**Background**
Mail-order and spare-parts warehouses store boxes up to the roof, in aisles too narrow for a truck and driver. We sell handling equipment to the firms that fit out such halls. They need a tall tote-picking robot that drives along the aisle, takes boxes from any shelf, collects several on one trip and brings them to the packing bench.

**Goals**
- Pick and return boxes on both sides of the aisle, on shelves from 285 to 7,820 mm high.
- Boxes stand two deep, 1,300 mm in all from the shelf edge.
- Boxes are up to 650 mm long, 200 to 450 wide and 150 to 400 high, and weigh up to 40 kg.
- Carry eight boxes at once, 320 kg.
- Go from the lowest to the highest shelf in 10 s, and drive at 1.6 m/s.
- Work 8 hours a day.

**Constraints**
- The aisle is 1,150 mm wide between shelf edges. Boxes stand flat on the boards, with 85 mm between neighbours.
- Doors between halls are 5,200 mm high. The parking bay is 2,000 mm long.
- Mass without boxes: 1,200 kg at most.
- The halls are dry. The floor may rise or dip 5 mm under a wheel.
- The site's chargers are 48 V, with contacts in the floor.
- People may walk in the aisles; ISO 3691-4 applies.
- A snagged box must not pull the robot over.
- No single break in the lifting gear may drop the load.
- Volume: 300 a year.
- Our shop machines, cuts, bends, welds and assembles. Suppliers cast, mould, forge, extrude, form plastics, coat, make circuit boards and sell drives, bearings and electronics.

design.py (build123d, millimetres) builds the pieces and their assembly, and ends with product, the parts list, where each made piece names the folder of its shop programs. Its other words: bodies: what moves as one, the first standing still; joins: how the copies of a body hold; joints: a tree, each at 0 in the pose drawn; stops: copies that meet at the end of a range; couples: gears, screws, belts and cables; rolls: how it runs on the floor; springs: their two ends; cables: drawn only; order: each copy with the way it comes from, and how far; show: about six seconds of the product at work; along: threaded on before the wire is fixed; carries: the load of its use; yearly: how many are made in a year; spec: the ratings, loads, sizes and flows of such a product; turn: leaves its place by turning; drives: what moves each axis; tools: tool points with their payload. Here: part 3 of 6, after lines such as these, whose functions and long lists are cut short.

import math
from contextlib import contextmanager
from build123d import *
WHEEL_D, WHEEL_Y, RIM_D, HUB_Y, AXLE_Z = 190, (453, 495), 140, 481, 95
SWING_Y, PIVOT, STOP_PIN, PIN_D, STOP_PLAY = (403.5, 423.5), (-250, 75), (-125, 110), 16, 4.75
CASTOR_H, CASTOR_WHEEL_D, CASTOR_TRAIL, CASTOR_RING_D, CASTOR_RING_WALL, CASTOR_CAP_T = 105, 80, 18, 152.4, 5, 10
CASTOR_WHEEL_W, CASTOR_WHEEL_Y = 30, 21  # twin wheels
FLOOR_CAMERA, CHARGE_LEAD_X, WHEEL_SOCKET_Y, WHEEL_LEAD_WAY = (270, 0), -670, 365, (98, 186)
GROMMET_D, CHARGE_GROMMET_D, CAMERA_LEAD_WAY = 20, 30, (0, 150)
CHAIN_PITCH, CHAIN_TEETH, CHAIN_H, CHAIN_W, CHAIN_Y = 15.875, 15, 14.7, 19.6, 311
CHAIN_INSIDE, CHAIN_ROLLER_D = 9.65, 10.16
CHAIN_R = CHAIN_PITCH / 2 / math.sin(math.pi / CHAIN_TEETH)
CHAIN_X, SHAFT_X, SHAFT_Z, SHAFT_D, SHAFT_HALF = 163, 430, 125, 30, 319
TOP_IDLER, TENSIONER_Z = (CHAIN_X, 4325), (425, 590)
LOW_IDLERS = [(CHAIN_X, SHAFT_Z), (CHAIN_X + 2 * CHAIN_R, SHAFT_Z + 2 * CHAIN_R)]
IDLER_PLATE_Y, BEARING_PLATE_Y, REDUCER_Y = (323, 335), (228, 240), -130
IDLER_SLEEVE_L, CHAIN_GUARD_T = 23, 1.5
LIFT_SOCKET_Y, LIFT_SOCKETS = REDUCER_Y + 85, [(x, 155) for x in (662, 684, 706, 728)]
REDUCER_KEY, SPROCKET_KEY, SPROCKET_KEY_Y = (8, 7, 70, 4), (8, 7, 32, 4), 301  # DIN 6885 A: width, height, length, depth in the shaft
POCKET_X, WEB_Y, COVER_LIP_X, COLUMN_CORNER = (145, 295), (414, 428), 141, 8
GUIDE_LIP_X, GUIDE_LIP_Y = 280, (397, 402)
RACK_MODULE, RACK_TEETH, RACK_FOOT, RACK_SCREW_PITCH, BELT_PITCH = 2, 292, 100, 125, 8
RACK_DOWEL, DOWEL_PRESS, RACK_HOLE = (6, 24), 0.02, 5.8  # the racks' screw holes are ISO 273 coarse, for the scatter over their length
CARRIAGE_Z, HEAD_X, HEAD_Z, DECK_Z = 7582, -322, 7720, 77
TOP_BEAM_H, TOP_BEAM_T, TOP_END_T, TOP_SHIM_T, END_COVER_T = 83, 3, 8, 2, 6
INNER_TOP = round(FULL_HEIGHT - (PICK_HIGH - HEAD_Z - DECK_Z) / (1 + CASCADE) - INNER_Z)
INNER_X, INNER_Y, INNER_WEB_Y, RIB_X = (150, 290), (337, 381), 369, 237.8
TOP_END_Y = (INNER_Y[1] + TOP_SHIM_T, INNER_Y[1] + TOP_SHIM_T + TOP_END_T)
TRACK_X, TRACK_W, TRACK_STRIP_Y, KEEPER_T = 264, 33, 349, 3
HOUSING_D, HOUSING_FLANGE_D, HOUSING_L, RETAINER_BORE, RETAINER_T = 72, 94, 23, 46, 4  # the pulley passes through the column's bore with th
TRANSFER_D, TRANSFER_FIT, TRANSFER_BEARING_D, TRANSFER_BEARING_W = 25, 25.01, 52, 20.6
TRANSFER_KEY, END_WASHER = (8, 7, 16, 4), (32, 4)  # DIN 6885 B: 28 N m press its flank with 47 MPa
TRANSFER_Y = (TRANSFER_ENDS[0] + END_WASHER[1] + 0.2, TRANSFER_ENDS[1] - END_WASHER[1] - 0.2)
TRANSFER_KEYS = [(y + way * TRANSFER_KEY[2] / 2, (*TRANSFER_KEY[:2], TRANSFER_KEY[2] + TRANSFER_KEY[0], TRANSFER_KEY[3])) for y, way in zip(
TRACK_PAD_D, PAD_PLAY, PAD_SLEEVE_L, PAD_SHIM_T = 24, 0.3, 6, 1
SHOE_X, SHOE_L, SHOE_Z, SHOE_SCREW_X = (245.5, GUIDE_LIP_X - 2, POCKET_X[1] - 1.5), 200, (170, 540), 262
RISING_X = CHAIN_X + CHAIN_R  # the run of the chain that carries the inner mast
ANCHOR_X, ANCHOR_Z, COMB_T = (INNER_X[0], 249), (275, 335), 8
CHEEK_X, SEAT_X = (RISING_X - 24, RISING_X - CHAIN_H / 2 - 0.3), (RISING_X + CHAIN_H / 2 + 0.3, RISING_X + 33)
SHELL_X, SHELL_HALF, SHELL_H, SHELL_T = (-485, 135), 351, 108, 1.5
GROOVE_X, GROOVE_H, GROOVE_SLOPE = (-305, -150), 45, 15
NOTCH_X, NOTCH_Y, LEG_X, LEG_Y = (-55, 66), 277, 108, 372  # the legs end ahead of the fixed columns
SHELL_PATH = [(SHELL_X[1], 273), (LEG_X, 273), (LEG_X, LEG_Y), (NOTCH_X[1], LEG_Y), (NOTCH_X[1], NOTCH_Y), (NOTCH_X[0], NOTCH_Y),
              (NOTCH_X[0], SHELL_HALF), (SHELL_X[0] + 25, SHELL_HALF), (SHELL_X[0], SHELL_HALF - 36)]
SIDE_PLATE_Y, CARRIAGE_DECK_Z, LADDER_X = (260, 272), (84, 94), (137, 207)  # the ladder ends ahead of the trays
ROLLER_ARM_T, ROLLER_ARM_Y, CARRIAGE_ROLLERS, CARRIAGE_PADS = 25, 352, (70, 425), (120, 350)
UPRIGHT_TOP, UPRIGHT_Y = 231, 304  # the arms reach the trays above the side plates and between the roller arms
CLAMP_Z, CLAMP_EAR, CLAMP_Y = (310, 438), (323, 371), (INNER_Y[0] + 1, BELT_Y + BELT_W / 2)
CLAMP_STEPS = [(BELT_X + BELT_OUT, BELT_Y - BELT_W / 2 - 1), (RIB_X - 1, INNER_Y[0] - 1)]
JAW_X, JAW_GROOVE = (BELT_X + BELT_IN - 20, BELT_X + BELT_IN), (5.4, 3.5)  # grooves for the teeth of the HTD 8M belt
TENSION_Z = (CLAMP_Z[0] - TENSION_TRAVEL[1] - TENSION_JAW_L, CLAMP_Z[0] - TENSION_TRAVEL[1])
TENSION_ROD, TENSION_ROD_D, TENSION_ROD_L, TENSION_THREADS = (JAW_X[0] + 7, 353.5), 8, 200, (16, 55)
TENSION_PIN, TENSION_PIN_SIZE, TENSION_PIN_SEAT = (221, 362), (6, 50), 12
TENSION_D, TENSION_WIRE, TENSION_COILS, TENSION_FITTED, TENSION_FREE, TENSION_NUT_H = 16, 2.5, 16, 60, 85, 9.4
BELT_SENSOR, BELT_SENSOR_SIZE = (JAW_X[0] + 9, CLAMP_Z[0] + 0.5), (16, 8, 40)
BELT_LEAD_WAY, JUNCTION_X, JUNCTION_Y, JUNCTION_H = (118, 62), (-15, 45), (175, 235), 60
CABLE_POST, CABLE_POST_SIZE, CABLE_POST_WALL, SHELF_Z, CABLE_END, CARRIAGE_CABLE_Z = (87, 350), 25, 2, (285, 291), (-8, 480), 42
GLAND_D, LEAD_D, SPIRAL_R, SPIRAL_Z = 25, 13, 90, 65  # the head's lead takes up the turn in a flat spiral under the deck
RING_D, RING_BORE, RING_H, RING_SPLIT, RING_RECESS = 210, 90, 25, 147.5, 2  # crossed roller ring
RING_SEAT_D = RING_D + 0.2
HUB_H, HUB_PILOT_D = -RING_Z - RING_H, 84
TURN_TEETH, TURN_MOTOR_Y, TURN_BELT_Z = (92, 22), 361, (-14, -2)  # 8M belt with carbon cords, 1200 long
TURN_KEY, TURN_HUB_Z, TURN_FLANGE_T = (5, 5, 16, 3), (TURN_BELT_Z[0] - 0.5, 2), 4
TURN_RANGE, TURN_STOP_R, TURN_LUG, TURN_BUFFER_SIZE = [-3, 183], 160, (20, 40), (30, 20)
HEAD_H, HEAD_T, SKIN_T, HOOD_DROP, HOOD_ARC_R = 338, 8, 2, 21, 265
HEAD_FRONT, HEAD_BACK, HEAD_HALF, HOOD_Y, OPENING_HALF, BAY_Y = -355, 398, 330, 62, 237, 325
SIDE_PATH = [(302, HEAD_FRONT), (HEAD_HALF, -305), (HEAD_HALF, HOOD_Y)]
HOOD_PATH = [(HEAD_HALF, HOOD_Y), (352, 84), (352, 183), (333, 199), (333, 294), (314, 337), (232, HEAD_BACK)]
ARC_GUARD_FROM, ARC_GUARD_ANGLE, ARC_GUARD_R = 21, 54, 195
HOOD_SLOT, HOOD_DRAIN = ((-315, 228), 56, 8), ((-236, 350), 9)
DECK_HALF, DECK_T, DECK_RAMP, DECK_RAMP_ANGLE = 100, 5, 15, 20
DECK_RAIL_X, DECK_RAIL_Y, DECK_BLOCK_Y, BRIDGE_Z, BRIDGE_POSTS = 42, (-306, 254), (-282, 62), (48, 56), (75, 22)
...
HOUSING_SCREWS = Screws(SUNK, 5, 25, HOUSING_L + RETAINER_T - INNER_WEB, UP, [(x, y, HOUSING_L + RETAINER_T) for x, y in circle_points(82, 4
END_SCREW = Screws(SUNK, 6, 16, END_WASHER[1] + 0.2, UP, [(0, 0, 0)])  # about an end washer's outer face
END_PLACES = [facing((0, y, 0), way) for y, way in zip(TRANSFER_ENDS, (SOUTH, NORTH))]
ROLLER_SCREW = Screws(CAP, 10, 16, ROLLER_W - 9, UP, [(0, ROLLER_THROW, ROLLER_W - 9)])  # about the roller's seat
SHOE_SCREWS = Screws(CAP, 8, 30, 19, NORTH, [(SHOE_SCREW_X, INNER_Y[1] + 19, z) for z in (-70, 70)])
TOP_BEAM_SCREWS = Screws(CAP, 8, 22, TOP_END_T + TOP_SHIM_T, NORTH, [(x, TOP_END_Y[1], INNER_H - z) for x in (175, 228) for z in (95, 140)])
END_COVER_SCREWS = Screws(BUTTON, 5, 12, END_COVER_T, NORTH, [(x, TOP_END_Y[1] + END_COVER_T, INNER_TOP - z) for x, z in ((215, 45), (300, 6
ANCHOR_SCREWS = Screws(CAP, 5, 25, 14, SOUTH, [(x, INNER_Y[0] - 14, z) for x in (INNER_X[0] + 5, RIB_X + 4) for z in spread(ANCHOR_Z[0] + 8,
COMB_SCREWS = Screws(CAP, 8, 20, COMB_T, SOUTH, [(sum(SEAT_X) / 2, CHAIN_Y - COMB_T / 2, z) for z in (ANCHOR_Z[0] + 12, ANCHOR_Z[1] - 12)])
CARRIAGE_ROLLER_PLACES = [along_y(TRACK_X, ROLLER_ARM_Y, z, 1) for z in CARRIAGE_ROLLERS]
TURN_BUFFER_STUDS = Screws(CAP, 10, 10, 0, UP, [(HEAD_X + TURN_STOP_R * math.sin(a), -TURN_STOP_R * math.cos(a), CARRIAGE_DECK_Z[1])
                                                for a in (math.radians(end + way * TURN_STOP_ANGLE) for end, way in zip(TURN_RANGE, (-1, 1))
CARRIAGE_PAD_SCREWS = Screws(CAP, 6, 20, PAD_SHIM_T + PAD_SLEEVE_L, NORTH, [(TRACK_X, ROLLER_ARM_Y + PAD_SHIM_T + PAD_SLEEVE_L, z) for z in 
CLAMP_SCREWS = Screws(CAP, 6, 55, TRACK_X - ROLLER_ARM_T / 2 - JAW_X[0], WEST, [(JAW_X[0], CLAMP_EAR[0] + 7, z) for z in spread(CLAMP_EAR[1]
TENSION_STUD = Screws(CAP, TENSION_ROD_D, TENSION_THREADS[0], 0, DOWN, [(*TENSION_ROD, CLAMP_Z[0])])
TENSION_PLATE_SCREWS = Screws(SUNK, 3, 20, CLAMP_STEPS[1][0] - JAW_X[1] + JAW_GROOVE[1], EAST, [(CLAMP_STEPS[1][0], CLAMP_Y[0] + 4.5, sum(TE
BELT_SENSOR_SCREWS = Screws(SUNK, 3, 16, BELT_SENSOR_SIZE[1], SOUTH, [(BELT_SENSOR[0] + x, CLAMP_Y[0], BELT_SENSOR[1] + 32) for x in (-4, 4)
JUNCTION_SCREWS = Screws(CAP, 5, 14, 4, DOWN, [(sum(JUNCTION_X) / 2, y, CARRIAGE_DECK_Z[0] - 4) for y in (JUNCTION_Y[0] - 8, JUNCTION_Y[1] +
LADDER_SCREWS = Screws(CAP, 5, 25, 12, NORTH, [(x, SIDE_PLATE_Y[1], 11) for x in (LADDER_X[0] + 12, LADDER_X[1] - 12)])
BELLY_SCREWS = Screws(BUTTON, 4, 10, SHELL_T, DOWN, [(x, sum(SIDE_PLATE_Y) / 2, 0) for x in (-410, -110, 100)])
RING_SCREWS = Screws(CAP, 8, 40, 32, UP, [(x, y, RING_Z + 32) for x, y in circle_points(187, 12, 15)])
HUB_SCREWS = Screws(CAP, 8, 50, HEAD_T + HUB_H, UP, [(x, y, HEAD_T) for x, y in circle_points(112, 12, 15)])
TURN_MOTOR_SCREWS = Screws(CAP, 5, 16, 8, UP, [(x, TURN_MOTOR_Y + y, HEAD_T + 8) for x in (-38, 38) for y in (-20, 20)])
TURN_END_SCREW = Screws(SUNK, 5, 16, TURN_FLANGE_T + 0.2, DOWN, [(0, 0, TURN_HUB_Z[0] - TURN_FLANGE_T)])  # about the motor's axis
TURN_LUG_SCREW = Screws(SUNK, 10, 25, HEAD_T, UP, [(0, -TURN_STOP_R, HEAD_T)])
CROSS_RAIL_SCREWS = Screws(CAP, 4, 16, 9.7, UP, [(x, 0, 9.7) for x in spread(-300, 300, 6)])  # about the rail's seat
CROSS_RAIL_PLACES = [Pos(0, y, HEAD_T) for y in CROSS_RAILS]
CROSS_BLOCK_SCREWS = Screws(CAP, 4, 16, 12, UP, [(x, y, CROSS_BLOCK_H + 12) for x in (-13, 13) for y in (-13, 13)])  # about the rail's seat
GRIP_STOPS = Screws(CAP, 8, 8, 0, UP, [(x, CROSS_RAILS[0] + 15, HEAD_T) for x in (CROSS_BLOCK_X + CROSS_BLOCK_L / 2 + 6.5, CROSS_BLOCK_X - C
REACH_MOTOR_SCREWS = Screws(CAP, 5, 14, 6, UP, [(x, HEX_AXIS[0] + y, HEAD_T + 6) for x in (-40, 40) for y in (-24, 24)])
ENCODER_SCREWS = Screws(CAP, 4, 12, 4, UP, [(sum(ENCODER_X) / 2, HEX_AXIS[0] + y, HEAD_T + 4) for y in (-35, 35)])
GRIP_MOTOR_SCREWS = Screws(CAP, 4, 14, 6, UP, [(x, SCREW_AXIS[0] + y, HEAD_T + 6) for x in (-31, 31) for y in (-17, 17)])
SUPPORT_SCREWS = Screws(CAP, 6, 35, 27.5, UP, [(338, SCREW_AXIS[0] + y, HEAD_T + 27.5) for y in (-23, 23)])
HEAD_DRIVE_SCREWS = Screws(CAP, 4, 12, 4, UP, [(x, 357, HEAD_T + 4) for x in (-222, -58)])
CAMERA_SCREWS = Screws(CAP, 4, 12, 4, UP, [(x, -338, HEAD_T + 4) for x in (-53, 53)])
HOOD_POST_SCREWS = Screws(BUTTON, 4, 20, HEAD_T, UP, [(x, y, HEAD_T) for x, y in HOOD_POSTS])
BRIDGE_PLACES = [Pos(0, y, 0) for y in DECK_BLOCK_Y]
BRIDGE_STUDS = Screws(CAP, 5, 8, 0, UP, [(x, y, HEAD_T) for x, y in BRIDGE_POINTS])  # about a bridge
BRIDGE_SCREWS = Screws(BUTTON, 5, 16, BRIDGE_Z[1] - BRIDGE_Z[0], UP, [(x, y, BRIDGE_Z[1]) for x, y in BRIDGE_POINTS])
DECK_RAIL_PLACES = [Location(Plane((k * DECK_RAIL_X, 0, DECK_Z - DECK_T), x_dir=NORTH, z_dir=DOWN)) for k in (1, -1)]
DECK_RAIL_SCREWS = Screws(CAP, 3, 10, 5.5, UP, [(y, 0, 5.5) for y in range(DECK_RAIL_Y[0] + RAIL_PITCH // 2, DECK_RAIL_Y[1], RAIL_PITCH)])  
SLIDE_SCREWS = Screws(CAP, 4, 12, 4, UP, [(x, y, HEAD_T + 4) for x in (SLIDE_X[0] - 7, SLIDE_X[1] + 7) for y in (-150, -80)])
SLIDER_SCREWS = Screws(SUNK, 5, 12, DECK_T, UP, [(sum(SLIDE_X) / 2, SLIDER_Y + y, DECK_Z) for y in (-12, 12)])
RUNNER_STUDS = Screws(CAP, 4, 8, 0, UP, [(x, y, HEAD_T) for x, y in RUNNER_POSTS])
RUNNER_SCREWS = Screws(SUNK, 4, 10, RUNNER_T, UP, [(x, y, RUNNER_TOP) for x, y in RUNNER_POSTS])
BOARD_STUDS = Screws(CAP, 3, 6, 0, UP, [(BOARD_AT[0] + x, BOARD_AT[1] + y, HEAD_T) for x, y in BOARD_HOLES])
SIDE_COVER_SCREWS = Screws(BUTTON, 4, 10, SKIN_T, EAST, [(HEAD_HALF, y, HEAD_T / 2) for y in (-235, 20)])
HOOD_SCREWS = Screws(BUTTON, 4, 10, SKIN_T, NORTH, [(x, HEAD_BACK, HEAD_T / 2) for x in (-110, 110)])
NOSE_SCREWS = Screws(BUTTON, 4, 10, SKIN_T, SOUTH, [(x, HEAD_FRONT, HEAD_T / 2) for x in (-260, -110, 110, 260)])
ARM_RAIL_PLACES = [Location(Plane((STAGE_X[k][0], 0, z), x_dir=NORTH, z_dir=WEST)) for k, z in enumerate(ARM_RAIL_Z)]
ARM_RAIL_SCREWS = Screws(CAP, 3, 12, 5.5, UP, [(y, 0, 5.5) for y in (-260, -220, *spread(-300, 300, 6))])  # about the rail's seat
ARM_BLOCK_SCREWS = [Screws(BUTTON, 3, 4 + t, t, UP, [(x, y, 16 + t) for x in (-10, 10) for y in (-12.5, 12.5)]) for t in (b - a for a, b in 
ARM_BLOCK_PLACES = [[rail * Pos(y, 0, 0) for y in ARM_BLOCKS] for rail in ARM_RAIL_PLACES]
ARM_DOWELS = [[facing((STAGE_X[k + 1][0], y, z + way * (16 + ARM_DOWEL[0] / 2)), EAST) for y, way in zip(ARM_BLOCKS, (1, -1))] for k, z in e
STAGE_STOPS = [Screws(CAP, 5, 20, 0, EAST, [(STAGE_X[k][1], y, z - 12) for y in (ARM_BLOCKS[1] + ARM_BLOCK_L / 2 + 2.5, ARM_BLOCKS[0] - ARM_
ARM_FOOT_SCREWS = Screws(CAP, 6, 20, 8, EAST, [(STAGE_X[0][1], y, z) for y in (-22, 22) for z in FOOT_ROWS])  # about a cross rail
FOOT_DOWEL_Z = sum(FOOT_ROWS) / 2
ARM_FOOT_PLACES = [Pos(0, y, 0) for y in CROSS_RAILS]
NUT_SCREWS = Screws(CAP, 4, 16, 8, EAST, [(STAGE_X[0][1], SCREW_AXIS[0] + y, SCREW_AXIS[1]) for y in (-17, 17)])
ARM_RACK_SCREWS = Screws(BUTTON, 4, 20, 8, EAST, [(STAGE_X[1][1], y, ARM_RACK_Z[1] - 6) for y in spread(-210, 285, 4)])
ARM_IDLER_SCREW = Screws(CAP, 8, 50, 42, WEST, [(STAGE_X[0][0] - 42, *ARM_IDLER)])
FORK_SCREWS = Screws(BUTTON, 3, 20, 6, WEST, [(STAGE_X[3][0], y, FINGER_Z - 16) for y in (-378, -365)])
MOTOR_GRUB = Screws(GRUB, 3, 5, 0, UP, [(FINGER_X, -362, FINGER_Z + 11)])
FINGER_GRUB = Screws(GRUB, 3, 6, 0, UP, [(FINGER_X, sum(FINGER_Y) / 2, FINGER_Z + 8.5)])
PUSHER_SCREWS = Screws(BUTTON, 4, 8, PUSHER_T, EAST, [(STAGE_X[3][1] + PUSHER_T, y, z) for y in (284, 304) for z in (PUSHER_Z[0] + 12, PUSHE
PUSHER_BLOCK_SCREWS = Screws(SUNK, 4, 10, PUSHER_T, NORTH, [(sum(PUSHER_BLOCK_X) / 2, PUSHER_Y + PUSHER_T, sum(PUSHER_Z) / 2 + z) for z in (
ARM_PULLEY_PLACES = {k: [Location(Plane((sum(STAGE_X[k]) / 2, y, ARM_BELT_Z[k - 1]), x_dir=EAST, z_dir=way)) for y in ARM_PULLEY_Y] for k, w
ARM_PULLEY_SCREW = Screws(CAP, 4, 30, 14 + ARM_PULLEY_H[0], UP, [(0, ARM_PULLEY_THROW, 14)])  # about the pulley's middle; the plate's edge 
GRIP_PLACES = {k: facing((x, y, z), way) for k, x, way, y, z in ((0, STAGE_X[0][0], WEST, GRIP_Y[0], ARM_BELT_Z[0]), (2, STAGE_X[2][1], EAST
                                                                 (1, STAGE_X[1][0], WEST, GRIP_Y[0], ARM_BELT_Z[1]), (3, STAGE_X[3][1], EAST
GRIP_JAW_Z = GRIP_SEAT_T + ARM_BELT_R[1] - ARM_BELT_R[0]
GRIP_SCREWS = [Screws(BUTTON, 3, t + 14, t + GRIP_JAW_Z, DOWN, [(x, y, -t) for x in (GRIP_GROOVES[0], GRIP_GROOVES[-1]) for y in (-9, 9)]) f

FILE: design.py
def make_beam_end_cover():
    outline, head_ = [(205, 8), (297, 8), (313, 16), (313, 82), (280, 120), (212, 120), (200, 80)], TOP_BEAM_SCREWS.places[2].position
    with BuildPart() as part:
        prism("y", [(x, INNER_TOP - z, 4) for x, z in outline], TOP_END_Y[1], TOP_END_Y[1] + END_COVER_T)
        bores("y", [(head_.X, head_.Z)], 15, TOP_END_Y[1], TOP_END_Y[1] + END_COVER_T)
        clear(END_COVER_SCREWS)
    return part.part


def make_transfer_housing():  # an N7 seat for a 3205 bearing, which the retainer holds on the shoulder
    r, rim, seat, floor = HOUSING_D / 2 - 0.05, HOUSING_FLANGE_D / 2, TRANSFER_BEARING_D / 2 - 0.01, HOUSING_L - TRANSFER_BEARING_W
    with BuildPart() as part:
        turned([(RETAINER_BORE / 2, 0), (r - 0.5, 0), (r, 0.5), (r, INNER_WEB), (rim, INNER_WEB), (rim, HOUSING_L - 0.5), (rim - 0.5, HOUSING_L),
                (seat + 0.5, HOUSING_L), (seat, HOUSING_L - 0.5), (seat, floor), (RETAINER_BORE / 2, floor)])
        clear(HOUSING_SCREWS)
    return part.part


def make_bearing_retainer():
    with BuildPart() as part:
        turned(rectangle(RETAINER_BORE / 2, HOUSING_FLANGE_D / 2, HOUSING_L, HOUSING_L + RETAINER_T))
        clear(HOUSING_SCREWS)
    return part.part


def make_transfer_shaft():  # two end screws draw pulley, bearing and pinion together on it
    with BuildPart() as part:
        rods("y", [(0, 0)], TRANSFER_FIT, *TRANSFER_Y)
        chamfer(part.edges().filter_by(GeomType.CIRCLE), 0.5)
        keyways(TRANSFER_KEYS, TRANSFER_D)
        tap_blind(END_SCREW.at(*END_PLACES))
    return part.part


def make_mast_shoe():
    (x0, neck, x1), back, tongue = SHOE_X, WEB_Y[0] - PAD_PLAY, GUIDE_LIP_Y[1] + PAD_PLAY
    with BuildPart() as part:
        prism("z", [(x0, INNER_Y[1]), (neck, INNER_Y[1]), (neck, tongue), (x1, tongue), (x1, back), (x0, back)], -SHOE_L / 2, SHOE_L / 2)
        for x, y, z in (place.position for place in SHOE_SCREWS.places):
            bores("y", [(x, z)], 10.2, INNER_Y[1], back)
            bores("y", [(x, z)], 14, y - 0.3, back)
    return part.part


def make_track_pad():  # its screw seats on a steel sleeve and stands clear of the acetal
    r, height, floor = TRACK_PAD_D / 2, INNER_WEB_Y - ROLLER_ARM_Y - PAD_SHIM_T - PAD_PLAY, PAD_SLEEVE_L - 0.1
    with BuildPart() as part:
        turned([(4.1, 0), (r, 0), (r, height - 1), (r - 1, height), (5.5, height), (5.5, floor), (4.1, floor)])
    return part.part


def make_pad_shim():  # chosen in steps of 0.1 to give the carriage its side play, and again as the pad wears; this is the middle one
    with BuildPart() as part:
        rods("z", [(0, 0)], TRACK_PAD_D, 0, PAD_SHIM_T)
        bores("z", [(0, 0)], 6.2, 0, PAD_SHIM_T)
    return part.part


def make_chain_anchor():  # its cheek keeps the chain on the comb's teeth
    back = INNER_Y[0] - ANCHOR_SCREWS.grip
    with BuildPart() as part:
        block(*ANCHOR_X, back, INNER_Y[0], *ANCHOR_Z)
        block(*CHEEK_X, CHAIN_Y - CHAIN_W / 2, back, *ANCHOR_Z)
        block(*SEAT_X, CHAIN_Y + COMB_T / 2, back, *ANCHOR_Z)
        clear(ANCHOR_SCREWS)
        tap_through(COMB_SCREWS, INNER_Y[0] - CHAIN_Y - COMB_T / 2)
    return part.part


def make_chain_comb():  # three teeth between the chain's rollers
    middle, faces, seat = sum(ANCHOR_Z) / 2, (CHAIN_Y - COMB_T / 2, CHAIN_Y + COMB_T / 2), CHAIN_ROLLER_D + 0.3
    half = [(RISING_X - 5, 1.5 * CHAIN_PITCH), (SEAT_X[0], 1.5 * CHAIN_PITCH), (SEAT_X[0], ANCHOR_Z[1] - middle), (SEAT_X[1], ANCHOR_Z[1] - middle, 3)]
    with BuildPart() as part:
        prism("y", [(x, middle + z, *radius) for x, z, *radius in both_flanks(half)], *faces)
        for z in spread(middle - 1.5 * CHAIN_PITCH, middle + 1.5 * CHAIN_PITCH, 4):
            bores("y", [(RISING_X, z)], seat, *faces)
            block(RISING_X - 5, RISING_X, *faces, z - seat / 2, z + seat / 2, CUT)
        clear(COMB_SCREWS)
    return part.part


# ---- Carriage
def shell_plan(inset):
    half = beside([(SHELL_X[1], 0), *SHELL_PATH, (SHELL_X[0], 0)], inset)[1:-1]
    return both_flanks([(*p, 2) if k in (0, 2, 3, 6, 7, 8) else p for k, p in enumerate(half)])


def make_carriage_side():
    rear, low = TRACK_X + ROLLER_ARM_T / 2, CARRIAGE_DECK_Z[0]
    with BuildPart() as part:
        prism("y", [(-440, SHELL_T), (GROOVE_X[0] - 7, SHELL_T), (GROOVE_X[0] + 9, GROOVE_H + 5, 6), (GROOVE_X[1] - 9, GROOVE_H + 5, 6), (GROOVE_X[1] + 7, SHELL_T), (215, SHELL_T, 5),
                    (rear + 6, 105, 20), (rear + 6, UPRIGHT_TOP, 5), (215, UPRIGHT_TOP, 5), (185, low, 20), (-440, low)], *SIDE_PLATE_Y)
        bores("y", [(CABLE_POST[0], CARRIAGE_CABLE_Z), BELT_LEAD_WAY], GROMMET_D, *SIDE_PLATE_Y)
        clear(LADDER_SCREWS)
        tap_blind(BELLY_SCREWS)
    return part.part


def make_carriage_deck():  # the turn ring's seat is milled after welding
    low, top = CARRIAGE_DECK_Z
    with BuildPart() as part:
        prism("z", shell_plan(3.5), low, top)
        bores("z", [(HEAD_X, 0)], RING_SPLIT + 12, low, top)
        bores("z", [(HEAD_X, 0)], RING_SEAT_D, top - RING_RECESS, top)
        bores("z", [CABLE_POST], GROMMET_D, low, top)
        for screws in (RING_SCREWS.at(Pos(HEAD_X, 0, HEAD_Z - CARRIAGE_Z)), TURN_BUFFER_STUDS, JUNCTION_SCREWS):
            tap_through(screws, top - low)
    return part.part


def roller_arm_outline(face):
    neck, low, high = INNER_Y[0] + 1, CARRIAGE_ROLLERS[0] - 20, CARRIAGE_ROLLERS[1] + 22
    return [(SIDE_PLATE_Y[1], 110), (295, 110, 4), (295, 195, 6), (neck, 195, 6), (neck, low), (face, low), (face, high),
            (UPRIGHT_Y, high, 4), (UPRIGHT_Y, UPRIGHT_TOP, 6), (SIDE_PLATE_Y[1], UPRIGHT_TOP)]


def make_roller_arm():  # it straddles the return idler at the lowest pick; the seat of its rollers and pads is milled and drilled in the welded carriage
    neck = INNER_Y[0] + 1
    with BuildPart() as part:
        prism("x", roller_arm_outline(ROLLER_ARM_Y), TRACK_X - ROLLER_ARM_T / 2, TRACK_X + ROLLER_ARM_T / 2)
        tap_through(ROLLER_SCREW.at(CARRIAGE_ROLLER_PLACES[0]), ROLLER_ARM_Y - neck)
        tap_blind(ROLLER_SCREW.at(CARRIAGE_ROLLER_PLACES[1]), CARRIAGE_PAD_SCREWS)
        tap_through(CLAMP_SCREWS, ROLLER_ARM_T)
    return part.part


def make_cable_post():  # the head's lead runs down inside it
    (x, y), half = CABLE_POST, CABLE_POST_SIZE / 2
    with BuildPart() as part:
        box_tube("z", x - half, x + half, y - half, y + half, CABLE_POST_WALL, CARRIAGE_DECK_Z[1], SHELF_Z[0])
    return part.part


def make_cable_shelf():
    (x, y), (end_x, end_y) = CABLE_POST, CABLE_END
    with BuildPart() as part:
        prism("z", [(x + 18, y - 18, 3), (x + 18, y + 18, 3), (end_x + 53, y + 18, 8), (end_x + 20, y + 51, 8), (end_x + 20, end_y + 20, 15),
                    (end_x - 20, end_y + 20, 15), (end_x - 20, y + 35, 8), (end_x + 33, y - 18, 8)], *SHELF_Z)
        bores("z", [CABLE_POST], GROMMET_D, *SHELF_Z)
        bores("z", [CABLE_END], GLAND_D + 0.5, *SHELF_Z)
    return part.part


def make_ladder():
    half = SIDE_PLATE_Y[0]
    with BuildPart() as part:
        prism("z", rectangle(*LADDER_X, -half, half), 5, 17)
        for y in spread(-174, 174, 4):
            prism("z", rectangle(LADDER_X[0] + 12, LADDER_X[1] - 12, y - 51, y + 51, 6), 5, 17, CUT)
        tap_blind(LADDER_SCREWS.pair())
    return part.part


def belt_teeth(low, high):
    """The heights of the belt's teeth between two ends."""
    return [low + BELT_PITCH * (k + 0.5) for k in range(round((high - low) / BELT_PITCH))]


def tooth_grooves(y, span):
    width, depth = JAW_GROOVE
    for z in belt_teeth(*span):
        block(JAW_X[1] - depth, JAW_X[1], y, CLAMP_Y[1], z - width / 2, z + width / 2, CUT)


def belt_seat(span):
    back, edge = CLAMP_STEPS[0]
    block(JAW_X[1], back, edge, CLAMP_Y[1], *span, CUT)


def make_belt_clamp():  # the belt's back lies on it
    arm, (back, step) = TRACK_X - ROLLER_ARM_T / 2, CLAMP_STEPS[1]
    with BuildPart() as part:
        block(JAW_X[1], back, *CLAMP_Y, *CLAMP_Z)
        block(JAW_X[1], arm, CLAMP_EAR[0], CLAMP_Y[1], CLAMP_EAR[1], CLAMP_Z[1])
        block(back, arm, step, CLAMP_Y[1], *CLAMP_Z, CUT)
        belt_seat(CLAMP_Z)
        clear(CLAMP_SCREWS)
    return part.part


def make_near_belt_clamp():
    with BuildPart() as part:
        add(mirror(make_belt_clamp(), Plane.XZ, mode=Mode.PRIVATE))
    return part.part


def make_belt_jaw():  # the belt's upper end lies in its grooves; the tensioner and its sensor hang on it
    with BuildPart() as part:
        block(*JAW_X, CLAMP_EAR[0], CLAMP_Y[1], *CLAMP_Z)
        block(*JAW_X, CLAMP_EAR[0], CLAMP_Y[0] + BELT_SENSOR_SIZE[1], CLAMP_Z[0], CLAMP_EAR[1], CUT)
        tooth_grooves(CLAMP_EAR[0], CLAMP_Z)
        clear(CLAMP_SCREWS)
        tap_blind(TENSION_STUD, BELT_SENSOR_SCREWS)
        drilled([facing((*TENSION_PIN, CLAMP_Z[0]), DOWN)], TENSION_PIN_SIZE[0] - DOWEL_PRESS, TENSION_PIN_SEAT + 2)
    return part.part


def make_near_belt_jaw():
    with BuildPart() as part:
        add(mirror(make_belt_jaw(), Plane.XZ, mode=Mode.PRIVATE))
    return part.part


def make_tension_jaw():  # the belt's lower end lies in its grooves; it slides on the rod, and the pin keeps it from turning
    with BuildPart() as part:
        block(*JAW_X, *CLAMP_Y, *TENSION_Z)
        tooth_grooves(CLAMP_Y[0], TENSION_Z)
        for centre, d in ((TENSION_ROD, TENSION_ROD_D + 0.2), (TENSION_PIN, TENSION_PIN_SIZE[0] + 0.3)):
            bores("z", [centre], d, *TENSION_Z)
            for z, way in zip(TENSION_Z, (-1, 1)):
                lead_in("z", [centre], d, z, way)
        tap_blind(TENSION_PLATE_SCREWS)
    return part.part


def make_tension_plate():  # it keeps the belt's teeth in the sliding jaw
    with BuildPart() as part:
        block(JAW_X[1], CLAMP_STEPS[1][0], *CLAMP_Y, *TENSION_Z)
        belt_seat(TENSION_Z)
        clear(TENSION_PLATE_SCREWS)
    return part.part


def make_tension_rod():  # about the jaw's end; threaded at both ends
    with BuildPart() as part:
        rods("z", [(0, 0)], TENSION_ROD_D, -TENSION_THREADS[0], TENSION_ROD_L - TENSION_THREADS[0])
        chamfer(part.edges().filter_by(GeomType.CIRCLE), 0.5)
    return part.part


def make_tension_spring():
    with BuildPart() as part:
        Cylinder(TENSION_D / 2, TENSION_FITTED, align=ON)
        Cylinder(TENSION_D / 2 - TENSION_WIRE, TENSION_FITTED, align=ON, mode=CUT)
    return part.part


def groove_path():
    return [(GROOVE_X[0], 0), (GROOVE_X[0] + GROOVE_SLOPE, GROOVE_H), (GROOVE_X[1] - GROOVE_SLOPE, GROOVE_H), (GROOVE_X[1], 0)]


def make_belly_pan():
    with BuildPart() as part:
        folded("y", [(SHELL_X[0], 0), *groove_path(), (SHELL_X[1], 0)], SHELL_T, -LEG_Y, LEG_Y)
        prism("z", shell_plan(SHELL_T), -1, SHELL_H, KEEP)
        clear(BELLY_SCREWS.pair())
    return part.part


def make_apron():
    with BuildPart() as part:
        folded("z", both_flanks(SHELL_PATH[-3:]), SHELL_T, 0, SHELL_H)
        prism("y", groove_path(), -LEG_Y, LEG_Y, CUT)
    return part.part


def make_notch_wall():
    with BuildPart() as part:
        folded("z", [*SHELL_PATH[2:6], (NOTCH_X[0], SHELL_HALF - SHELL_T)], SHELL_T, 0, SHELL_H)
    return part.part


def make_leg_back():
    with BuildPart() as part:
        block(LEG_X - SHELL_T, LEG_X, SHELL_PATH[1][1], LEG_Y - SHELL_T, 0, SHELL_H)
    return part.part


def make_shell_back():
    with BuildPart() as part:
        block(SHELL_X[1] - SHELL_T, SHELL_X[1], 1 - SIDE_PLATE_Y[0], SIDE_PLATE_Y[0] - 1, 0, SHELL_H)
    return part.part


# ---- Head
def head_plan(inset):
    """The +x half of the outline inside the skin."""
    half = beside([(0, HEAD_FRONT), *SIDE_PATH, *HOOD_PATH[1:], (0, HEAD_BACK)], inset)[1:-1]
    return [p if k in (2, 5) else (*p, 4) for k, p in enumerate(half)]


def make_head_plate():
    with BuildPart() as part:
        prism("z", both_sides(head_plan(SKIN_T)), 0, HEAD_T)
        bores("z", [(0, 0)], HUB_PILOT_D, 0, HEAD_T)
        bores("z", [(0, TURN_MOTOR_Y)], 55, 0, HEAD_T)
        clear(HUB_SCREWS, HOOD_POST_SCREWS, TURN_LUG_SCREW)
        for screws in (TURN_MOTOR_SCREWS, CROSS_RAIL_SCREWS.at(*CROSS_RAIL_PLACES), GRIP_STOPS.pair(0), REACH_MOTOR_SCREWS, ENCODER_SCREWS, GRIP_MOTOR_SCREWS,
                       SUPPORT_SCREWS.pair(0), HEAD_DRIVE_SCREWS, CAMERA_SCREWS, BRIDGE_STUDS.at(*BRIDGE_PLACES), SLIDE_SCREWS, RUNNER_STUDS.pair(0), BOARD_STUDS):
            tap_through(screws, HEAD_T)
        tap_blind(SIDE_COVER_SCREWS.pair(0), HOOD_SCREWS, NOSE_SCREWS)
    return part.part


def make_turn_hub():  # its spigots centre it in the ring and the head plate on it
    spigot, pilot = RING_BORE / 2 - 0.03, HUB_PILOT_D / 2 - 0.1
    with BuildPart() as part:
        turned([(38, -HUB_H - 4), (39, -HUB_H - 5), (spigot - 0.5, -HUB_H - 5), (spigot, -HUB_H - 4.5), (spigot, -HUB_H), (66, -HUB_H), (66, -0.5), (65.5, 0),
                (pilot, 0), (pilot, 5), (pilot - 1, 6), (39, 6), (38, 5)])
        clear(HUB_SCREWS)
    return part.part


def make_turn_lug():  # it meets a buffer on the carriage at each end of the turn
    with BuildPart() as part:
        rods("z", [(0, -TURN_STOP_R)], TURN_LUG[0], -TURN_LUG[1], 0)
        tap_blind(TURN_LUG_SCREW)
    return part.part


def make_pulley_flange():  # it holds the turn pulley on its shaft and the belt on the pulley
    with BuildPart() as part:
        rods("z", [(0, 0)], 62, TURN_HUB_Z[0] - TURN_FLANGE_T, TURN_HUB_Z[0])
        clear(TURN_END_SCREW)
    return part.part


def make_right_side_cover():
    with BuildPart() as part:
        folded("z", SIDE_PATH, SKIN_T, -2, HEAD_H - SKIN_T)
        clear(SIDE_COVER_SCREWS)
    return part.part


def make_left_side_cover():
    with BuildPart() as part:
        add(mirror(make_right_side_cover(), Plane.YZ, mode=Mode.PRIVATE))
    return part.part

def make_hood():
    with BuildPart() as part:
        folded("z", both_sides(HOOD_PATH), SKIN_T, -HOOD_DROP, HEAD_H - SKIN_T)
        clear(HOOD_SCREWS)
    return part.part


def make_hood_top():
    with BuildPart() as part:
        prism("z", both_sides([(OPENING_HALF, BAY_Y, 4), (OPENING_HALF, HEAD_FRONT, 4), *head_plan(0)]), HEAD_H - SKIN_T, HEAD_H)
    return part.part


def make_bay_wall():
    with BuildPart() as part:
        prism("y", both_sides([(300, HEAD_H - SKIN_T), (300, 30), (DECK_HALF, 30), (DECK_HALF, DECK_Z - 6, 5)]), BAY_Y, BAY_Y + SKIN_T)
    return part.part


def make_nose():
    with BuildPart() as part:
        prism("y", both_sides([(SIDE_PATH[0][0] - 2, -2), (SIDE_PATH[0][0] - 2, DECK_Z - 4, 2), (DECK_HALF + 2, DECK_Z - 4, 2), (DECK_HALF + 2, BRIDGE_Z[1], 2)]), HEAD_FRONT, HEAD_FRONT + SKIN_T)
        prism("y", rectangle(-38, 38, CAMERA_Z - 11, CAMERA_Z + 11, 8), HEAD_FRONT, HEAD_FRONT + SKIN_T, CUT)
        clear(NOSE_SCREWS)
    return part.part


def make_hood_floor():
    with BuildPart() as part:
        prism("z", both_sides([p[:2] for p in head_plan(SKIN_T + 1)[3:]]), -HOOD_DROP, SKIN_T - HOOD_DROP)
        bores("z", [(0, 0)], 2 * HOOD_ARC_R, -HOOD_DROP, 0)
        with BuildSketch(Plane.XY.offset(-HOOD_DROP)):
            with Locations(HOOD_SLOT[0]):
                SlotOverall(*HOOD_SLOT[1:], rotation=90)
            with Locations(HOOD_DRAIN[0]):
                Circle(HOOD_DRAIN[1] / 2)
        extrude(amount=SKIN_T, mode=CUT)
    return part.part


def make_hood_post():
    with BuildPart() as part:
        rods("z", [(0, 0)], 12, SKIN_T - HOOD_DROP, 0)
        bores("z", [(0, 0)], 4, SKIN_T - HOOD_DROP, 0)
    return part.part


def make_arc_guard():  # it covers the turn belt from below; flat
    with BuildPart() as part:
        with BuildSketch(Plane.XZ):
            Polygon(*rectangle(ARC_GUARD_R, HOOD_ARC_R - 0.1, -HOOD_DROP, SKIN_T - HOOD_DROP), align=None)
        revolve(axis=Axis.Z, revolution_arc=ARC_GUARD_ANGLE)
    return part.part


def ramped(x0, x1, front, top, drop, t):
    """A plate along the head whose front end is bent down as a lead-in."""
    folded("x", [(BAY_Y - 2, top), (front + drop / math.tan(math.radians(DECK_RAMP_ANGLE)), top), (front, top - drop)], t, x0, x1)


def make_tote_deck():  # it slides out to bridge the gap to a shelf or tray
    with BuildPart() as part:
        ramped(-DECK_HALF, DECK_HALF, HEAD_FRONT, DECK_Z, DECK_RAMP, DECK_T)
        tap_through(DECK_RAIL_SCREWS.at(*DECK_RAIL_PLACES), DECK_T)
        clear(SLIDER_SCREWS)
    return part.part


def make_deck_bridge():  # it carries two of the deck's rail carriages
    x, y = (at + 9 for at in BRIDGE_POSTS)
    with BuildPart() as part:
        prism("z", rectangle(-x, x, -y, y, 5), *BRIDGE_Z)
        clear(ARM_BLOCK_SCREWS[0].at(*DECK_RAIL_PLACES), BRIDGE_SCREWS)
    return part.part


def make_right_runner():  # it bears a box that is loaded off centre; the closed arm's idler enters its notch
    with BuildPart() as part:
        ramped(*RUNNER_X, HEAD_FRONT + SKIN_T + 1, RUNNER_TOP, 6, RUNNER_T)
        prism("z", rectangle(RUNNER_X[0] + 14, RUNNER_X[1] + 10, ARM_IDLER[0] - 21, ARM_IDLER[0] + 21, 4), RUNNER_TOP - RUNNER_T, RUNNER_TOP, CUT)
        clear(RUNNER_SCREWS)
    return part.part


def make_left_runner():
    with BuildPart() as part:
        add(mirror(make_right_runner(), Plane.YZ, mode=Mode.PRIVATE))
    return part.part


def make_finger_board():
    with BuildPart() as part:
        Box(*BOARD, align=ON)
        bores("z", BOARD_HOLES, 3.2, 0, BOARD[2])
    return part.part


# ---- Arms
def make_arm_foot():
    seat, screws = STAGE_X[0][0], CROSS_BLOCK_SCREWS.at(Pos(CROSS_BLOCK_X, 0, HEAD_T))
    with BuildPart() as part:
        block(CROSS_BLOCK_X - 25, seat, -FOOT_HALF, FOOT_HALF, *FOOT_Z)
        block(seat - FOOT_UPRIGHT_T, seat, -FOOT_HALF, FOOT_HALF, FOOT_Z[1], FOOT_TOP)
        clear(screws)
        sink(screws, FOOT_TOP - FOOT_Z[1])
        tap_blind(ARM_FOOT_SCREWS)
        drilled([facing((seat, 0, FOOT_DOWEL_Z), EAST)], FOOT_DOWEL[0] - DOWEL_PRESS, FOOT_DOWEL[1] / 2 + 2)
    return part.part


def stage_holes(k):
    t = STAGE_X[k][1] - STAGE_X[k][0]
    clear(GRIP_SCREWS[k].at(GRIP_PLACES[k]))
    if k < 3:
        tap_through(ARM_RAIL_SCREWS.at(ARM_RAIL_PLACES[k]), t)
        tap_through(STAGE_STOPS[k], t)
        bores("x", [(LEAD_Y[0] - 20, sum(LEAD_Z) / 2)], LEAD_WINDOW_D, *STAGE_X[k])
    if k > 0:
        clear(ARM_BLOCK_SCREWS[k - 1].at(*ARM_BLOCK_PLACES[k - 1]))
        bores("x", [(dowel.position.Y, dowel.position.Z) for dowel in ARM_DOWELS[k - 1]], ARM_DOWEL[0] - DOWEL_PRESS, *STAGE_X[k])


def belt_stage(k):
    prism("x", rectangle(*STAGE_Y, *STAGE_Z[k], 3), *STAGE_X[k])
    ends = [(ARM_PULLEY_PLACES[k][0] * Pos(0, 0, z)).position.Z for z in (-ARM_PULLEY_H[0], ARM_PULLEY_H[1])]
    for y0, y1 in ((STAGE_Y[0], ARM_PULLEY_Y[0] + 16), (ARM_PULLEY_Y[1] - 16, STAGE_Y[1])):  # forks for the pulleys
        block(*STAGE_X[k], y0, y1, *sorted(ends), CUT)
    clear(ARM_PULLEY_SCREW.at(*ARM_PULLEY_PLACES[k]))
    tap_blind(ARM_PULLEY_SCREW.at(*ARM_PULLEY_PLACES[k]))
    stage_holes(k)


def make_right_arm_plate():
    (low, top), (y, z), (front, rear) = STAGE_Z[0], SCREW_AXIS, ARM_PLATE_Y
    with BuildPart() as part:
        prism("x", [(front, low - 0.5, 2), (HEX_AXIS[0] - 30, low - 0.5), (HEX_AXIS[0] - 26, 12, 10), (HEX_AXIS[0] + 26, 12, 10), (HEX_AXIS[0] + 34, low), (y - 36, low),
                    (y - 26, z - 14, 3), (y - 7, z - 14), (y - 7, z + 8, 6), (y + 7, z + 8, 6), (y + 7, z - 14), (y + 26, z - 14, 3), (y + 36, low - 0.5),
                    (rear, low - 0.5, 2), (rear, 180, 5), (260, top, 5), (front, top, 5)], *STAGE_X[0])
        bores("x", [HEX_AXIS], PINION_SEAT[0], STAGE_X[0][1] - PINION_BEARING_W, STAGE_X[0][1])  # M7 seat of a 6805 bearing, set with retaining compound
        lead_in("x", [HEX_AXIS], PINION_SEAT[0], STAGE_X[0][1], 1)
        bores("x", [HEX_AXIS], PINION_SEAT[1], *STAGE_X[0])
        tap_through(ARM_IDLER_SCREW, 8)
        clear(ARM_FOOT_SCREWS.at(*ARM_FOOT_PLACES), NUT_SCREWS)
        bores("x", [(rail, FOOT_DOWEL_Z) for rail in CROSS_RAILS], FOOT_DOWEL[0] + FOOT_DOWEL_PLAY, *STAGE_X[0])
        stage_holes(0)
    return part.part


def make_left_arm_plate():
    with BuildPart() as part:
        add(mirror(make_right_arm_plate(), Plane.YZ, mode=Mode.PRIVATE))
    return part.part


def make_first_stage():
    with BuildPart() as part:
        belt_stage(1)
        clear(ARM_RACK_SCREWS)
    return part.part


def make_second_stage():
    with BuildPart() as part:
        belt_stage(2)
        prism("x", rectangle(STAGE_Y[0] - 10, FINGER_MOTOR_Y[1] + 10, FINGER_Z - 24, FINGER_Z + 17, 6), *STAGE_X[2], CUT)  # room for the finger's motor
    return part.part


def make_third_stage():
    with BuildPart() as part:
        prism("x", rectangle(FINGER_Y[1] + 5, STAGE_Y[1] - 5, *STAGE_Z[3], 3), *STAGE_X[3])
        stage_holes(3)
        clear(FORK_SCREWS)
        tap_through(PUSHER_SCREWS, STAGE_X[3][1] - STAGE_X[3][0])
    return part.part


def make_grip_seat():  # the belt's back lies on it
    with BuildPart() as part:
        Box(*GRIP_SIZE, GRIP_SEAT_T, align=ON)
        clear(GRIP_SCREWS[0])
    return part.part


def make_grip_jaw():  # seven teeth of the AT5 belt lie in its grooves
    (width, depth), half = GRIP_GROOVE, GRIP_SIZE[1] / 2
    with BuildPart() as part:
        with Locations((0, 0, GRIP_JAW_Z)):
            Box(*GRIP_SIZE, GRIP_JAW_T, align=ON)
        for x in GRIP_GROOVES:
            block(x - width / 2, x + width / 2, -half, half, GRIP_JAW_Z, GRIP_JAW_Z + depth, CUT)
        tap_through(GRIP_SCREWS[0], GRIP_JAW_T)
    return part.part


def pinion_hub():
    face, journal, bore = STAGE_X[0][1], 12.505, HEX_AF / 2
    turned([(bore, GEAR_X[0]), (14.5, GEAR_X[0]), (14.5, face - PINION_BEARING_W), (journal, face - PINION_BEARING_W), (journal, face - 0.5), (journal - 0.5, face), (bore, face)])


def make_arm_pinion():  # it slides on the hexagon shaft as the arms close
    with BuildPart() as part:
        spur_gear(ARM_TEETH[0], *GEAR_X)
        pinion_hub()
        hexagon(HEX_AF + HEX_PLAY, GEAR_X[0], STAGE_X[0][1], CUT)
    return part.part


def make_hexagon_shaft():  # drawn bar
    with BuildPart() as part:
        hexagon(HEX_AF, -HEX_HALF, HEX_HALF)
    return part.part


def make_idler_spacer():
    low, top = GEAR_X[1] + 0.5, STAGE_X[0][0]
    with BuildPart() as part:
        turned([(4.1, low), (7, low), (11, low + 4), (11, top - 0.5), (10.5, top), (4.1, top)])
    return part.part


def make_finger_fork():
    y0, y1, low, top = FINGER_Y[0] - 0.3, FINGER_Y[1] + 0.3, FINGER_Z - 22, FINGER_Z + 12
    front, rear = FINGER_Y[0] - 5, FINGER_MOTOR_Y[0]
    with BuildPart() as part:
        prism("x", [(front, low, 2), (rear, low, 2), (rear, top, 2), (y1, top), (y1, FINGER_Z - 9.5), (y0, FINGER_Z - 9.5), (y0, top), (front, top, 2)], FINGER_X - 10, FINGER_X + 10)
        drilled([facing((FINGER_X, rear, FINGER_Z), NORTH)], FINGER_SPIGOT_D, 11)
        lead_in("y", [(FINGER_X, FINGER_Z)], FINGER_SPIGOT_D, rear, 1)
        bores("y", [(FINGER_X, FINGER_Z)], FINGER_SHAFT_D, front, rear)
        tap_through(FORK_SCREWS, 20)
        tap_through(MOTOR_GRUB.at(Pos(0, 0, 1)), 12)
    return part.part


def make_finger():
    with BuildPart() as part:
        prism("y", [(FINGER_X, FINGER_Z - 7), (FINGER_X, FINGER_Z + 7), (FINGER_X - FINGER_L, FINGER_Z + 7, 6), (FINGER_X - FINGER_L, FINGER_Z - 7, 6)], *FINGER_Y)
        rods("y", [(FINGER_X, FINGER_Z)], 18, *FINGER_Y)
        bores("y", [(FINGER_X, FINGER_Z)], FINGER_SHAFT_D, *FINGER_Y)
        for y, way in zip(FINGER_Y, (-1, 1)):
            lead_in("y", [(FINGER_X, FINGER_Z)], FINGER_SHAFT_D, y, way)
        tap_through(FINGER_GRUB.at(Pos(0, 0, 0.5)), 9)
    return part.part


def make_pusher():
    with BuildPart() as part:
        folded("z", [(170, PUSHER_Y), (STAGE_X[3][1], PUSHER_Y), (STAGE_X[3][1], 274)], PUSHER_T, *PUSHER_Z)
        clear(PUSHER_SCREWS, PUSHER_BLOCK_SCREWS)
    return part.part


def make_pusher_block():  # it brings the pushing face forward
    with BuildPart() as part:
        block(*PUSHER_BLOCK_X, *PUSHER_BLOCK_Y, *PUSHER_Z)
        tap_blind(PUSHER_BLOCK_SCREWS)
    return part.part


# ---- Bought parts, to their outer sizes
def make_screw(kind, d, length):
    with BuildPart() as part:
        tip = [(0, -length), (d / 2 - 0.1 * d, -length), (d / 2, 0.1 * d - length)]
        if kind == GRUB:
            turned([*tip, (d / 2, 0), (0, 0)])
            hexagon(d / 2, -0.4 * d, 0, CUT)
        elif kind == SUNK:
            turned([*tip, (d / 2, -0.62 * d), (1.12 * d, 0), (0, 0)])
            hexagon(0.6 * d, -0.4 * d, 0, CUT)
        else:
            wide, high = HEADS[kind][d]
            crown = [(wide / 2, 0.9 * high), (0.45 * wide, high)] if kind == CAP else [(wide / 2, 0.15 * high), (0.42 * wide, 0.6 * high), (0.27 * wide, high)]
            turned([*tip, (d / 2, 0), (wide / 2, 0), *crown, (0, high)])
            hexagon((0.8 if kind == CAP else 0.55) * d, 0.45 * high, high, CUT)
    return part.part


def ring(outer, bore, z0, z1):
    with BuildPart() as part:
        turned(rectangle(bore / 2, outer / 2, z0, z1))
    return part.part


def outer_ring(outer, bore, seal, width):
    with BuildPart() as part:
        turned([(bore / 2, 0.3), (seal / 2, 0.3), (seal / 2, 0), (outer / 2, 0), (outer / 2, width), (seal / 2, width), (seal / 2, width - 0.3), (bore / 2, width - 0.3)])
    return part.part


def parallel_key(key):
    with BuildPart() as part:
        with BuildSketch():
            SlotOverall(key[2], key[0], rotation=90)
        extrude(amount=key[1])
    return part.part


def make_reducer_key():
    return parallel_key(REDUCER_KEY)


def make_sprocket_key():
    return parallel_key(SPROCKET_KEY)


def make_transfer_key():
    with BuildPart() as part:
        Box(TRANSFER_KEY[0], TRANSFER_KEY[2], TRANSFER_KEY[1], align=ON)
    return part.part


def dowel(d, length):
    with BuildPart() as part:
        turned([(0, 0), (0.4 * d, 0), (d / 2, 0.1 * d), (d / 2, length - 0.1 * d), (0.4 * d, length), (0, length)])
    return part.part


def make_end_washer():
    with BuildPart() as part:
        rods("z", [(0, 0)], END_WASHER[0], -END_WASHER[1], 0)
        clear(END_SCREW)
    return part.part


def make_shoulder_screw():
    grip = PIVOT_PINS.grip
    with BuildPart() as part:
        turned([(0, -grip - 18), (6, -grip - 18), (6, -grip), (7.5, -grip), (7.97, 0.5 - grip), (7.97, 0), (12, 0), (12, 11), (0, 11)])
        hexagon(8, 5, 11, CUT)
    return part.part


def make_castor_plate():
    with BuildPart() as part:
        rods("z", [(0, 0)], 112, CASTOR_H - 11, CASTOR_H)
        tap_through(CASTOR_SCREWS, 11)
    return part.part


def make_castor_fork():
    axle, half = CASTOR_WHEEL_D / 2, CASTOR_WHEEL_Y + CASTOR_WHEEL_W / 2
    with BuildPart() as part:
        rods("z", [(0, 0)], 78, CASTOR_WHEEL_D + 4, CASTOR_H - 11.1)
        prism("y", [(-30, CASTOR_WHEEL_D + 4), (CASTOR_TRAIL - 16, axle - 18, 8), (CASTOR_TRAIL + 20, axle - 18, 8), (36, CASTOR_WHEEL_D + 4)], -5.5, 5.5)
        rods("y", [(CASTOR_TRAIL, axle)], 20, -half - 2, half + 2)
        for s in (1, -1):  # the axle's end caps
            rods("y", [(CASTOR_TRAIL, axle)], 28, *sorted((s * (half + 0.2), s * (half + 2))))
    return part.part


def make_castor_wheel():
    axle, faces = [(CASTOR_TRAIL, CASTOR_WHEEL_D / 2)], (-CASTOR_WHEEL_W / 2, CASTOR_WHEEL_W / 2)
    with BuildPart() as part:
        rods("y", axle, CASTOR_WHEEL_D, *faces)
        chamfer(part.edges().filter_by(GeomType.CIRCLE), 2)
        bores("y", axle, 20.1, *faces)
    return part.part


def make_wheel_drive():
    with BuildPart() as part:
        prism("y", rectangle(-40, 40, AXLE_Z - 40, AXLE_Z + 40, 8), 283, SWING_Y[1])
        rods("y", [(0, AXLE_Z)], 136, SWING_Y[1], SWING_Y[1] + 12)
        rods("y", [(0, AXLE_Z)], 96, SWING_Y[1], HUB_Y - 12.1)
        bores("z", [(0, WHEEL_SOCKET_Y)], 22, AXLE_Z + 32, AXLE_Z + 40)  # keyed socket
        clear(WHEEL_UNIT_SCREWS)
    return part.part


def make_wheel_hub():
    with BuildPart() as part:
        turned([(0, -12), (49, -12), (49, 0), (18.97, 0), (18.97, 11), (17, 13), (0, 13)])
        tap_through(WHEEL_SCREWS, 12)
    return part.part


def make_tyre():
    inner, outer, r = WHEEL_Y[0] - HUB_Y, WHEEL_Y[1] - HUB_Y, WHEEL_D / 2
    with BuildPart() as part:
        turned([(RIM_D / 2, inner), (r - 5, inner), (r, inner + 4), (r, outer - 4), (r - 5, outer), (RIM_D / 2, outer)])
    return part.part


def make_lift_gearmotor():
    y = REDUCER_Y
    with BuildPart() as part:
        prism("y", rectangle(SHAFT_X - 70, SHAFT_X + 70, TOP + 1, 195, 15), y - 60, y + 60)
        block(SHAFT_X - 68, SHAFT_X + 68, y - 86, y + 86, TOP, TOP + 14)
        prism("x", rectangle(y - 65, y + 65, SHAFT_Z - 65, SHAFT_Z + 65, 18), SHAFT_X + 70, 790)
        block(640, 750, y + 60, LIFT_SOCKET_Y, 135, 172)  # keyed sockets for three phases, and for earth, brake and encoder
        bores("y", LIFT_SOCKETS, 16, LIFT_SOCKET_Y - 6, LIFT_SOCKET_Y)
        bores("y", [(SHAFT_X, SHAFT_Z)], 48.2, y - 60, y + 60)
        clear(REDUCER_SCREWS)
    return part.part


def make_lift_output():
    with BuildPart() as part:
        rods("z", [(0, 0)], 48, -62, 76)
        keyed_bore(SHAFT_D + 0.02, REDUCER_KEY, -62, 76)
        tap_through(SHAFT_GRUBS[2], 10)
    return part.part


def make_flange_bearing():
    y = BEARING_PLATE_Y[1]
    with BuildPart() as part:
        prism("y", [(SHAFT_X + u, SHAFT_Z + v, 12) for u, v in both_flanks([(74, 14), (20, 40), (-20, 40), (-74, 14)])], y, y + 13)
        rods("y", [(SHAFT_X, SHAFT_Z)], 78, y, y + 30)
        bores("y", [(SHAFT_X, SHAFT_Z)], 46.1, y, y + 30)
        clear(BEARING_SCREWS)
    return part.part


def make_bearing_insert():
    with BuildPart() as part:
        turned(rectangle(SHAFT_D / 2 + 0.01, 23, 2, 40))
        tap_through(SHAFT_GRUBS[0], 9)
    return part.part


def sprocket():
    rods("z", [(0, 0)], 2 * CHAIN_R + 7, -4.5, 4.5)
    grooves(CHAIN_R, CHAIN_TEETH, 10.3, -4.5, 4.5)
    grooves(CHAIN_R + 3, CHAIN_TEETH, 12.5, -4.5, 4.5)
    rods("z", [(0, 0)], 2 * CHAIN_R - CHAIN_H, -9.5, 9.5)


def make_drive_sprocket():
    with BuildPart() as part:
        sprocket()
        rods("z", [(0, 0)], 54, 0, 24)
        keyed_bore(SHAFT_D + 0.02, SPROCKET_KEY, -10, 24)
        tap_through(SHAFT_GRUBS[1], 13)
    return part.part


def make_idler_sprocket():
    with BuildPart() as part:
        sprocket()
        bores("z", [(0, 0)], 24.1, -10, 10)
    return part.part


def make_idler_sleeve():
    return ring(24, 12.2, CHAIN_Y - IDLER_PLATE_Y[0], CHAIN_Y - IDLER_PLATE_Y[0] + IDLER_SLEEVE_L)


def chain_path(out):
    """The chain's loop, that far outside its pitch line."""
    r, (x, top), (x2, z2) = CHAIN_R + out, TOP_IDLER, LOW_IDLERS[1]
    with BuildLine() as line:
        Line((x - r, top), (x - r, SHAFT_Z))
        RadiusArc((x - r, SHAFT_Z), (x, SHAFT_Z - r), -r)
        Line((x, SHAFT_Z - r), (SHAFT_X, SHAFT_Z - r))
        ThreePointArc((SHAFT_X, SHAFT_Z - r), (SHAFT_X + r, SHAFT_Z), (SHAFT_X, SHAFT_Z + r))
        Line((SHAFT_X, SHAFT_Z + r), (x2, SHAFT_Z + r))
        RadiusArc((x2, SHAFT_Z + r), (x + r, z2), CHAIN_R - out)
        Line((x + r, z2), (x + r, top))
        ThreePointArc((x + r, top), (x, top + r), (x - r, top))
    return Face(line.wire())
